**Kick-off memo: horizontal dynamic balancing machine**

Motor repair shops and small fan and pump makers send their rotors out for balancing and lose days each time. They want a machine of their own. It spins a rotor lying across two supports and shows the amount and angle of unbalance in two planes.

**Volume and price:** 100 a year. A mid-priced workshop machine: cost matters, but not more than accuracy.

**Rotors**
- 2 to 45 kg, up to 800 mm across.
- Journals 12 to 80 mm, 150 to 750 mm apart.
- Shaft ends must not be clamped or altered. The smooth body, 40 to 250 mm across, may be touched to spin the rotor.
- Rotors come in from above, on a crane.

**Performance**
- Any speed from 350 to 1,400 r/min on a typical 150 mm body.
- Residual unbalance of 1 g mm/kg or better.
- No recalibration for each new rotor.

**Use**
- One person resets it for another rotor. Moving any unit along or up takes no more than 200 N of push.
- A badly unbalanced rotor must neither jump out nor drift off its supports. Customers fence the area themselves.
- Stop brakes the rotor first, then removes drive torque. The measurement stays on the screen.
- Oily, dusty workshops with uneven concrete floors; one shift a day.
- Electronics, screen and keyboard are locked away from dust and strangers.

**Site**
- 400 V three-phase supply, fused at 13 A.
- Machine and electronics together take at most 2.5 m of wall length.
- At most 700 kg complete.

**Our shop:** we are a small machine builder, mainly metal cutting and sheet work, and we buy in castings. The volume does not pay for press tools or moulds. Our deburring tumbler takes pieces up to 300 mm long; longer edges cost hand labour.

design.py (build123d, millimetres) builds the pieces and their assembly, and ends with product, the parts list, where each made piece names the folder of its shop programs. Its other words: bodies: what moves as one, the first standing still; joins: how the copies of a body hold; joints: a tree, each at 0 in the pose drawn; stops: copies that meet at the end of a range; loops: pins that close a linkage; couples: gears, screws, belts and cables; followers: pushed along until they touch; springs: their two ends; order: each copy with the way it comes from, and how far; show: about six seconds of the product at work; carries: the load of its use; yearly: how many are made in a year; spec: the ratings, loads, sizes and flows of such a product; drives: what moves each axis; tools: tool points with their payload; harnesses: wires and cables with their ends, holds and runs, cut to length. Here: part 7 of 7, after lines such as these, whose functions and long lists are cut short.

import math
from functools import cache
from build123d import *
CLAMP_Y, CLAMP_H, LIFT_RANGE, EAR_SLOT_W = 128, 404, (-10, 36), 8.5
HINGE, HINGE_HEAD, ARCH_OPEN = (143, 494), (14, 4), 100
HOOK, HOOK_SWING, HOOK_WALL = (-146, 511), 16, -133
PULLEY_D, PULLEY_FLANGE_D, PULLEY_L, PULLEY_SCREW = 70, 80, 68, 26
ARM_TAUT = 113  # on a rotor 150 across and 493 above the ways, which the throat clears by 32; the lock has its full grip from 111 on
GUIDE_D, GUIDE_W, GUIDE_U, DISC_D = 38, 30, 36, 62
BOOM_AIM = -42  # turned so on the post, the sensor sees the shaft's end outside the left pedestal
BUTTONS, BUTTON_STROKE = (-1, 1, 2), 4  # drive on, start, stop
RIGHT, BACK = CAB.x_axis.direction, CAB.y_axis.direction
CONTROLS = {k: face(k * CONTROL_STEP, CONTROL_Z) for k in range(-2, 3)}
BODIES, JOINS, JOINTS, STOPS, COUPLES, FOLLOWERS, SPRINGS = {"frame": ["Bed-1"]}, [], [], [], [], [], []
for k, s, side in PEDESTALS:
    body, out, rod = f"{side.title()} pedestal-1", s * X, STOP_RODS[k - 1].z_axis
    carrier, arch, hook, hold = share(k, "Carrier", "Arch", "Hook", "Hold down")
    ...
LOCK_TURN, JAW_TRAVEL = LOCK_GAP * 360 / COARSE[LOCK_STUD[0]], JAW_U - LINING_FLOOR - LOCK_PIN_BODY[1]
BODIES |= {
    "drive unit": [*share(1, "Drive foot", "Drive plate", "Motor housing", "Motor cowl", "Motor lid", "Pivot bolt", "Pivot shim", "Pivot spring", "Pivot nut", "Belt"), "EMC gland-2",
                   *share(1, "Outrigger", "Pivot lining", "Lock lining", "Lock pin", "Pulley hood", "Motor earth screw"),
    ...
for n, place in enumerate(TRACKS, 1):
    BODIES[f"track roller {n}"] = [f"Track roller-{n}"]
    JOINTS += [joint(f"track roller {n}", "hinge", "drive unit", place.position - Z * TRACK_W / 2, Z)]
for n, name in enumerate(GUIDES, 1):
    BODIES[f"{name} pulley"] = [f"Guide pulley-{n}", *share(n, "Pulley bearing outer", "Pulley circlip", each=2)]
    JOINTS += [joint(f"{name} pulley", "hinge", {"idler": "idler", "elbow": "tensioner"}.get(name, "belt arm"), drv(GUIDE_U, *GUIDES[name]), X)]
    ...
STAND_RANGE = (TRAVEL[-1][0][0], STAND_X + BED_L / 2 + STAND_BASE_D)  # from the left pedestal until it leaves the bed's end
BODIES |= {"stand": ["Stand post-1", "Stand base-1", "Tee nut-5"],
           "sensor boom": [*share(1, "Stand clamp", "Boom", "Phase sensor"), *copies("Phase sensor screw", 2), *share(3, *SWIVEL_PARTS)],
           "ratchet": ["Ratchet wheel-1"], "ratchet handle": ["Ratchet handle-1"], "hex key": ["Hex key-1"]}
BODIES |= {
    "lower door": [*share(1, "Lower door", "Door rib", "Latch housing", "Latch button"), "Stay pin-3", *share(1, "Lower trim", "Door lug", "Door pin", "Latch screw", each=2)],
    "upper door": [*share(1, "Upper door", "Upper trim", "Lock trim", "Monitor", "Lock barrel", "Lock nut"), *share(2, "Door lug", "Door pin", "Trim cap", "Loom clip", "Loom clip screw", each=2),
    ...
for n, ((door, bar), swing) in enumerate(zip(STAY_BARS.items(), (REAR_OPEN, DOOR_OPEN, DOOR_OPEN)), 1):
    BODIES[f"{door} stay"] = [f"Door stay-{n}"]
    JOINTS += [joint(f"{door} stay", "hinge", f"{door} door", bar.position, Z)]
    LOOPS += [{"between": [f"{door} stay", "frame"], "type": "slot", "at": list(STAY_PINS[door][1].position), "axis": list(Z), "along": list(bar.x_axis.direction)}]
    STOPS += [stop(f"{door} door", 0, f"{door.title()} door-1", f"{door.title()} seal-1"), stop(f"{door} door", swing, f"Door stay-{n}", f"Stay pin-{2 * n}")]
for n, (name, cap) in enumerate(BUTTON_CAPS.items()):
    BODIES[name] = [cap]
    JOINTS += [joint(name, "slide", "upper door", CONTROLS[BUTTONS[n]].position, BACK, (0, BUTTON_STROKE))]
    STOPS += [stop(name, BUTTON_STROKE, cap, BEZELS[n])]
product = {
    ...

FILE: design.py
    "show": [{"move": {"left traverse": 480, "ratchet handle": -420, "right traverse": -100, "drawer": 180, "left hook": HOOK_SWING, "right hook": HOOK_SWING}, "seconds": 1.2},
             {"move": {"left arch": ARCH_OPEN, "right arch": ARCH_OPEN, "left jack": 2700, "right jack": 2700, "left hold down": 30, "right hold down": 30}, "seconds": 1.2},
             {"move": {"left arch": 0, "right arch": 0, "stand": STAND_RANGE[0], "sensor boom.turn": BOOM_AIM, "main switch": 90}, "seconds": 1},
             {"move": {"left hook": 0, "right hook": 0, "belt arm": ARM_TAUT, "power button": BUTTON_STROKE}, "seconds": 0.8},
             {"move": {"arm lock": LOCK_TURN, "power button": 0, "speed knob": 150, "start button": BUTTON_STROKE}, "seconds": 0.2},
             {"move": {"start button": 0, "motor": 1080, "idler pulley": 1080 * PULLEY_D / GUIDE_D,
                       **{name: 360 for name in BODIES if name.endswith("roller")}}, "seconds": 1.2, "steady": True},
             {"move": {"stop button": BUTTON_STROKE}, "seconds": 0.2},
             {"move": {"stop button": 0, "arm lock": 0}, "seconds": 0.2},
             {"move": {"belt arm": 0}, "seconds": 0.8}],
    "spec": {"grams": 615000,
             "volts": 400, "watts": 2000,
             "work": [{"drive": "left jack", "by": "hand", "out": "left carrier", "travel": LIFT_RANGE[1] - LIFT_RANGE[0], "newtons": 250}],  # it lifts half the rotor
             "mates": [["Bed-1", "T-slot 14"], ["Drive plate-1", "IEC 90 B5 bell"], ["Motor pulley-1", "keyed hub 24"], ["Roller-1", "housing seat 6002"],
                       ["Roller pin-1", "shaft seat 6002"], ["Upper door-1", "22 hole", list(CONTROLS[1].position), list(-BACK)],
                       ["Phase socket-1", "M12 female"]]},
}
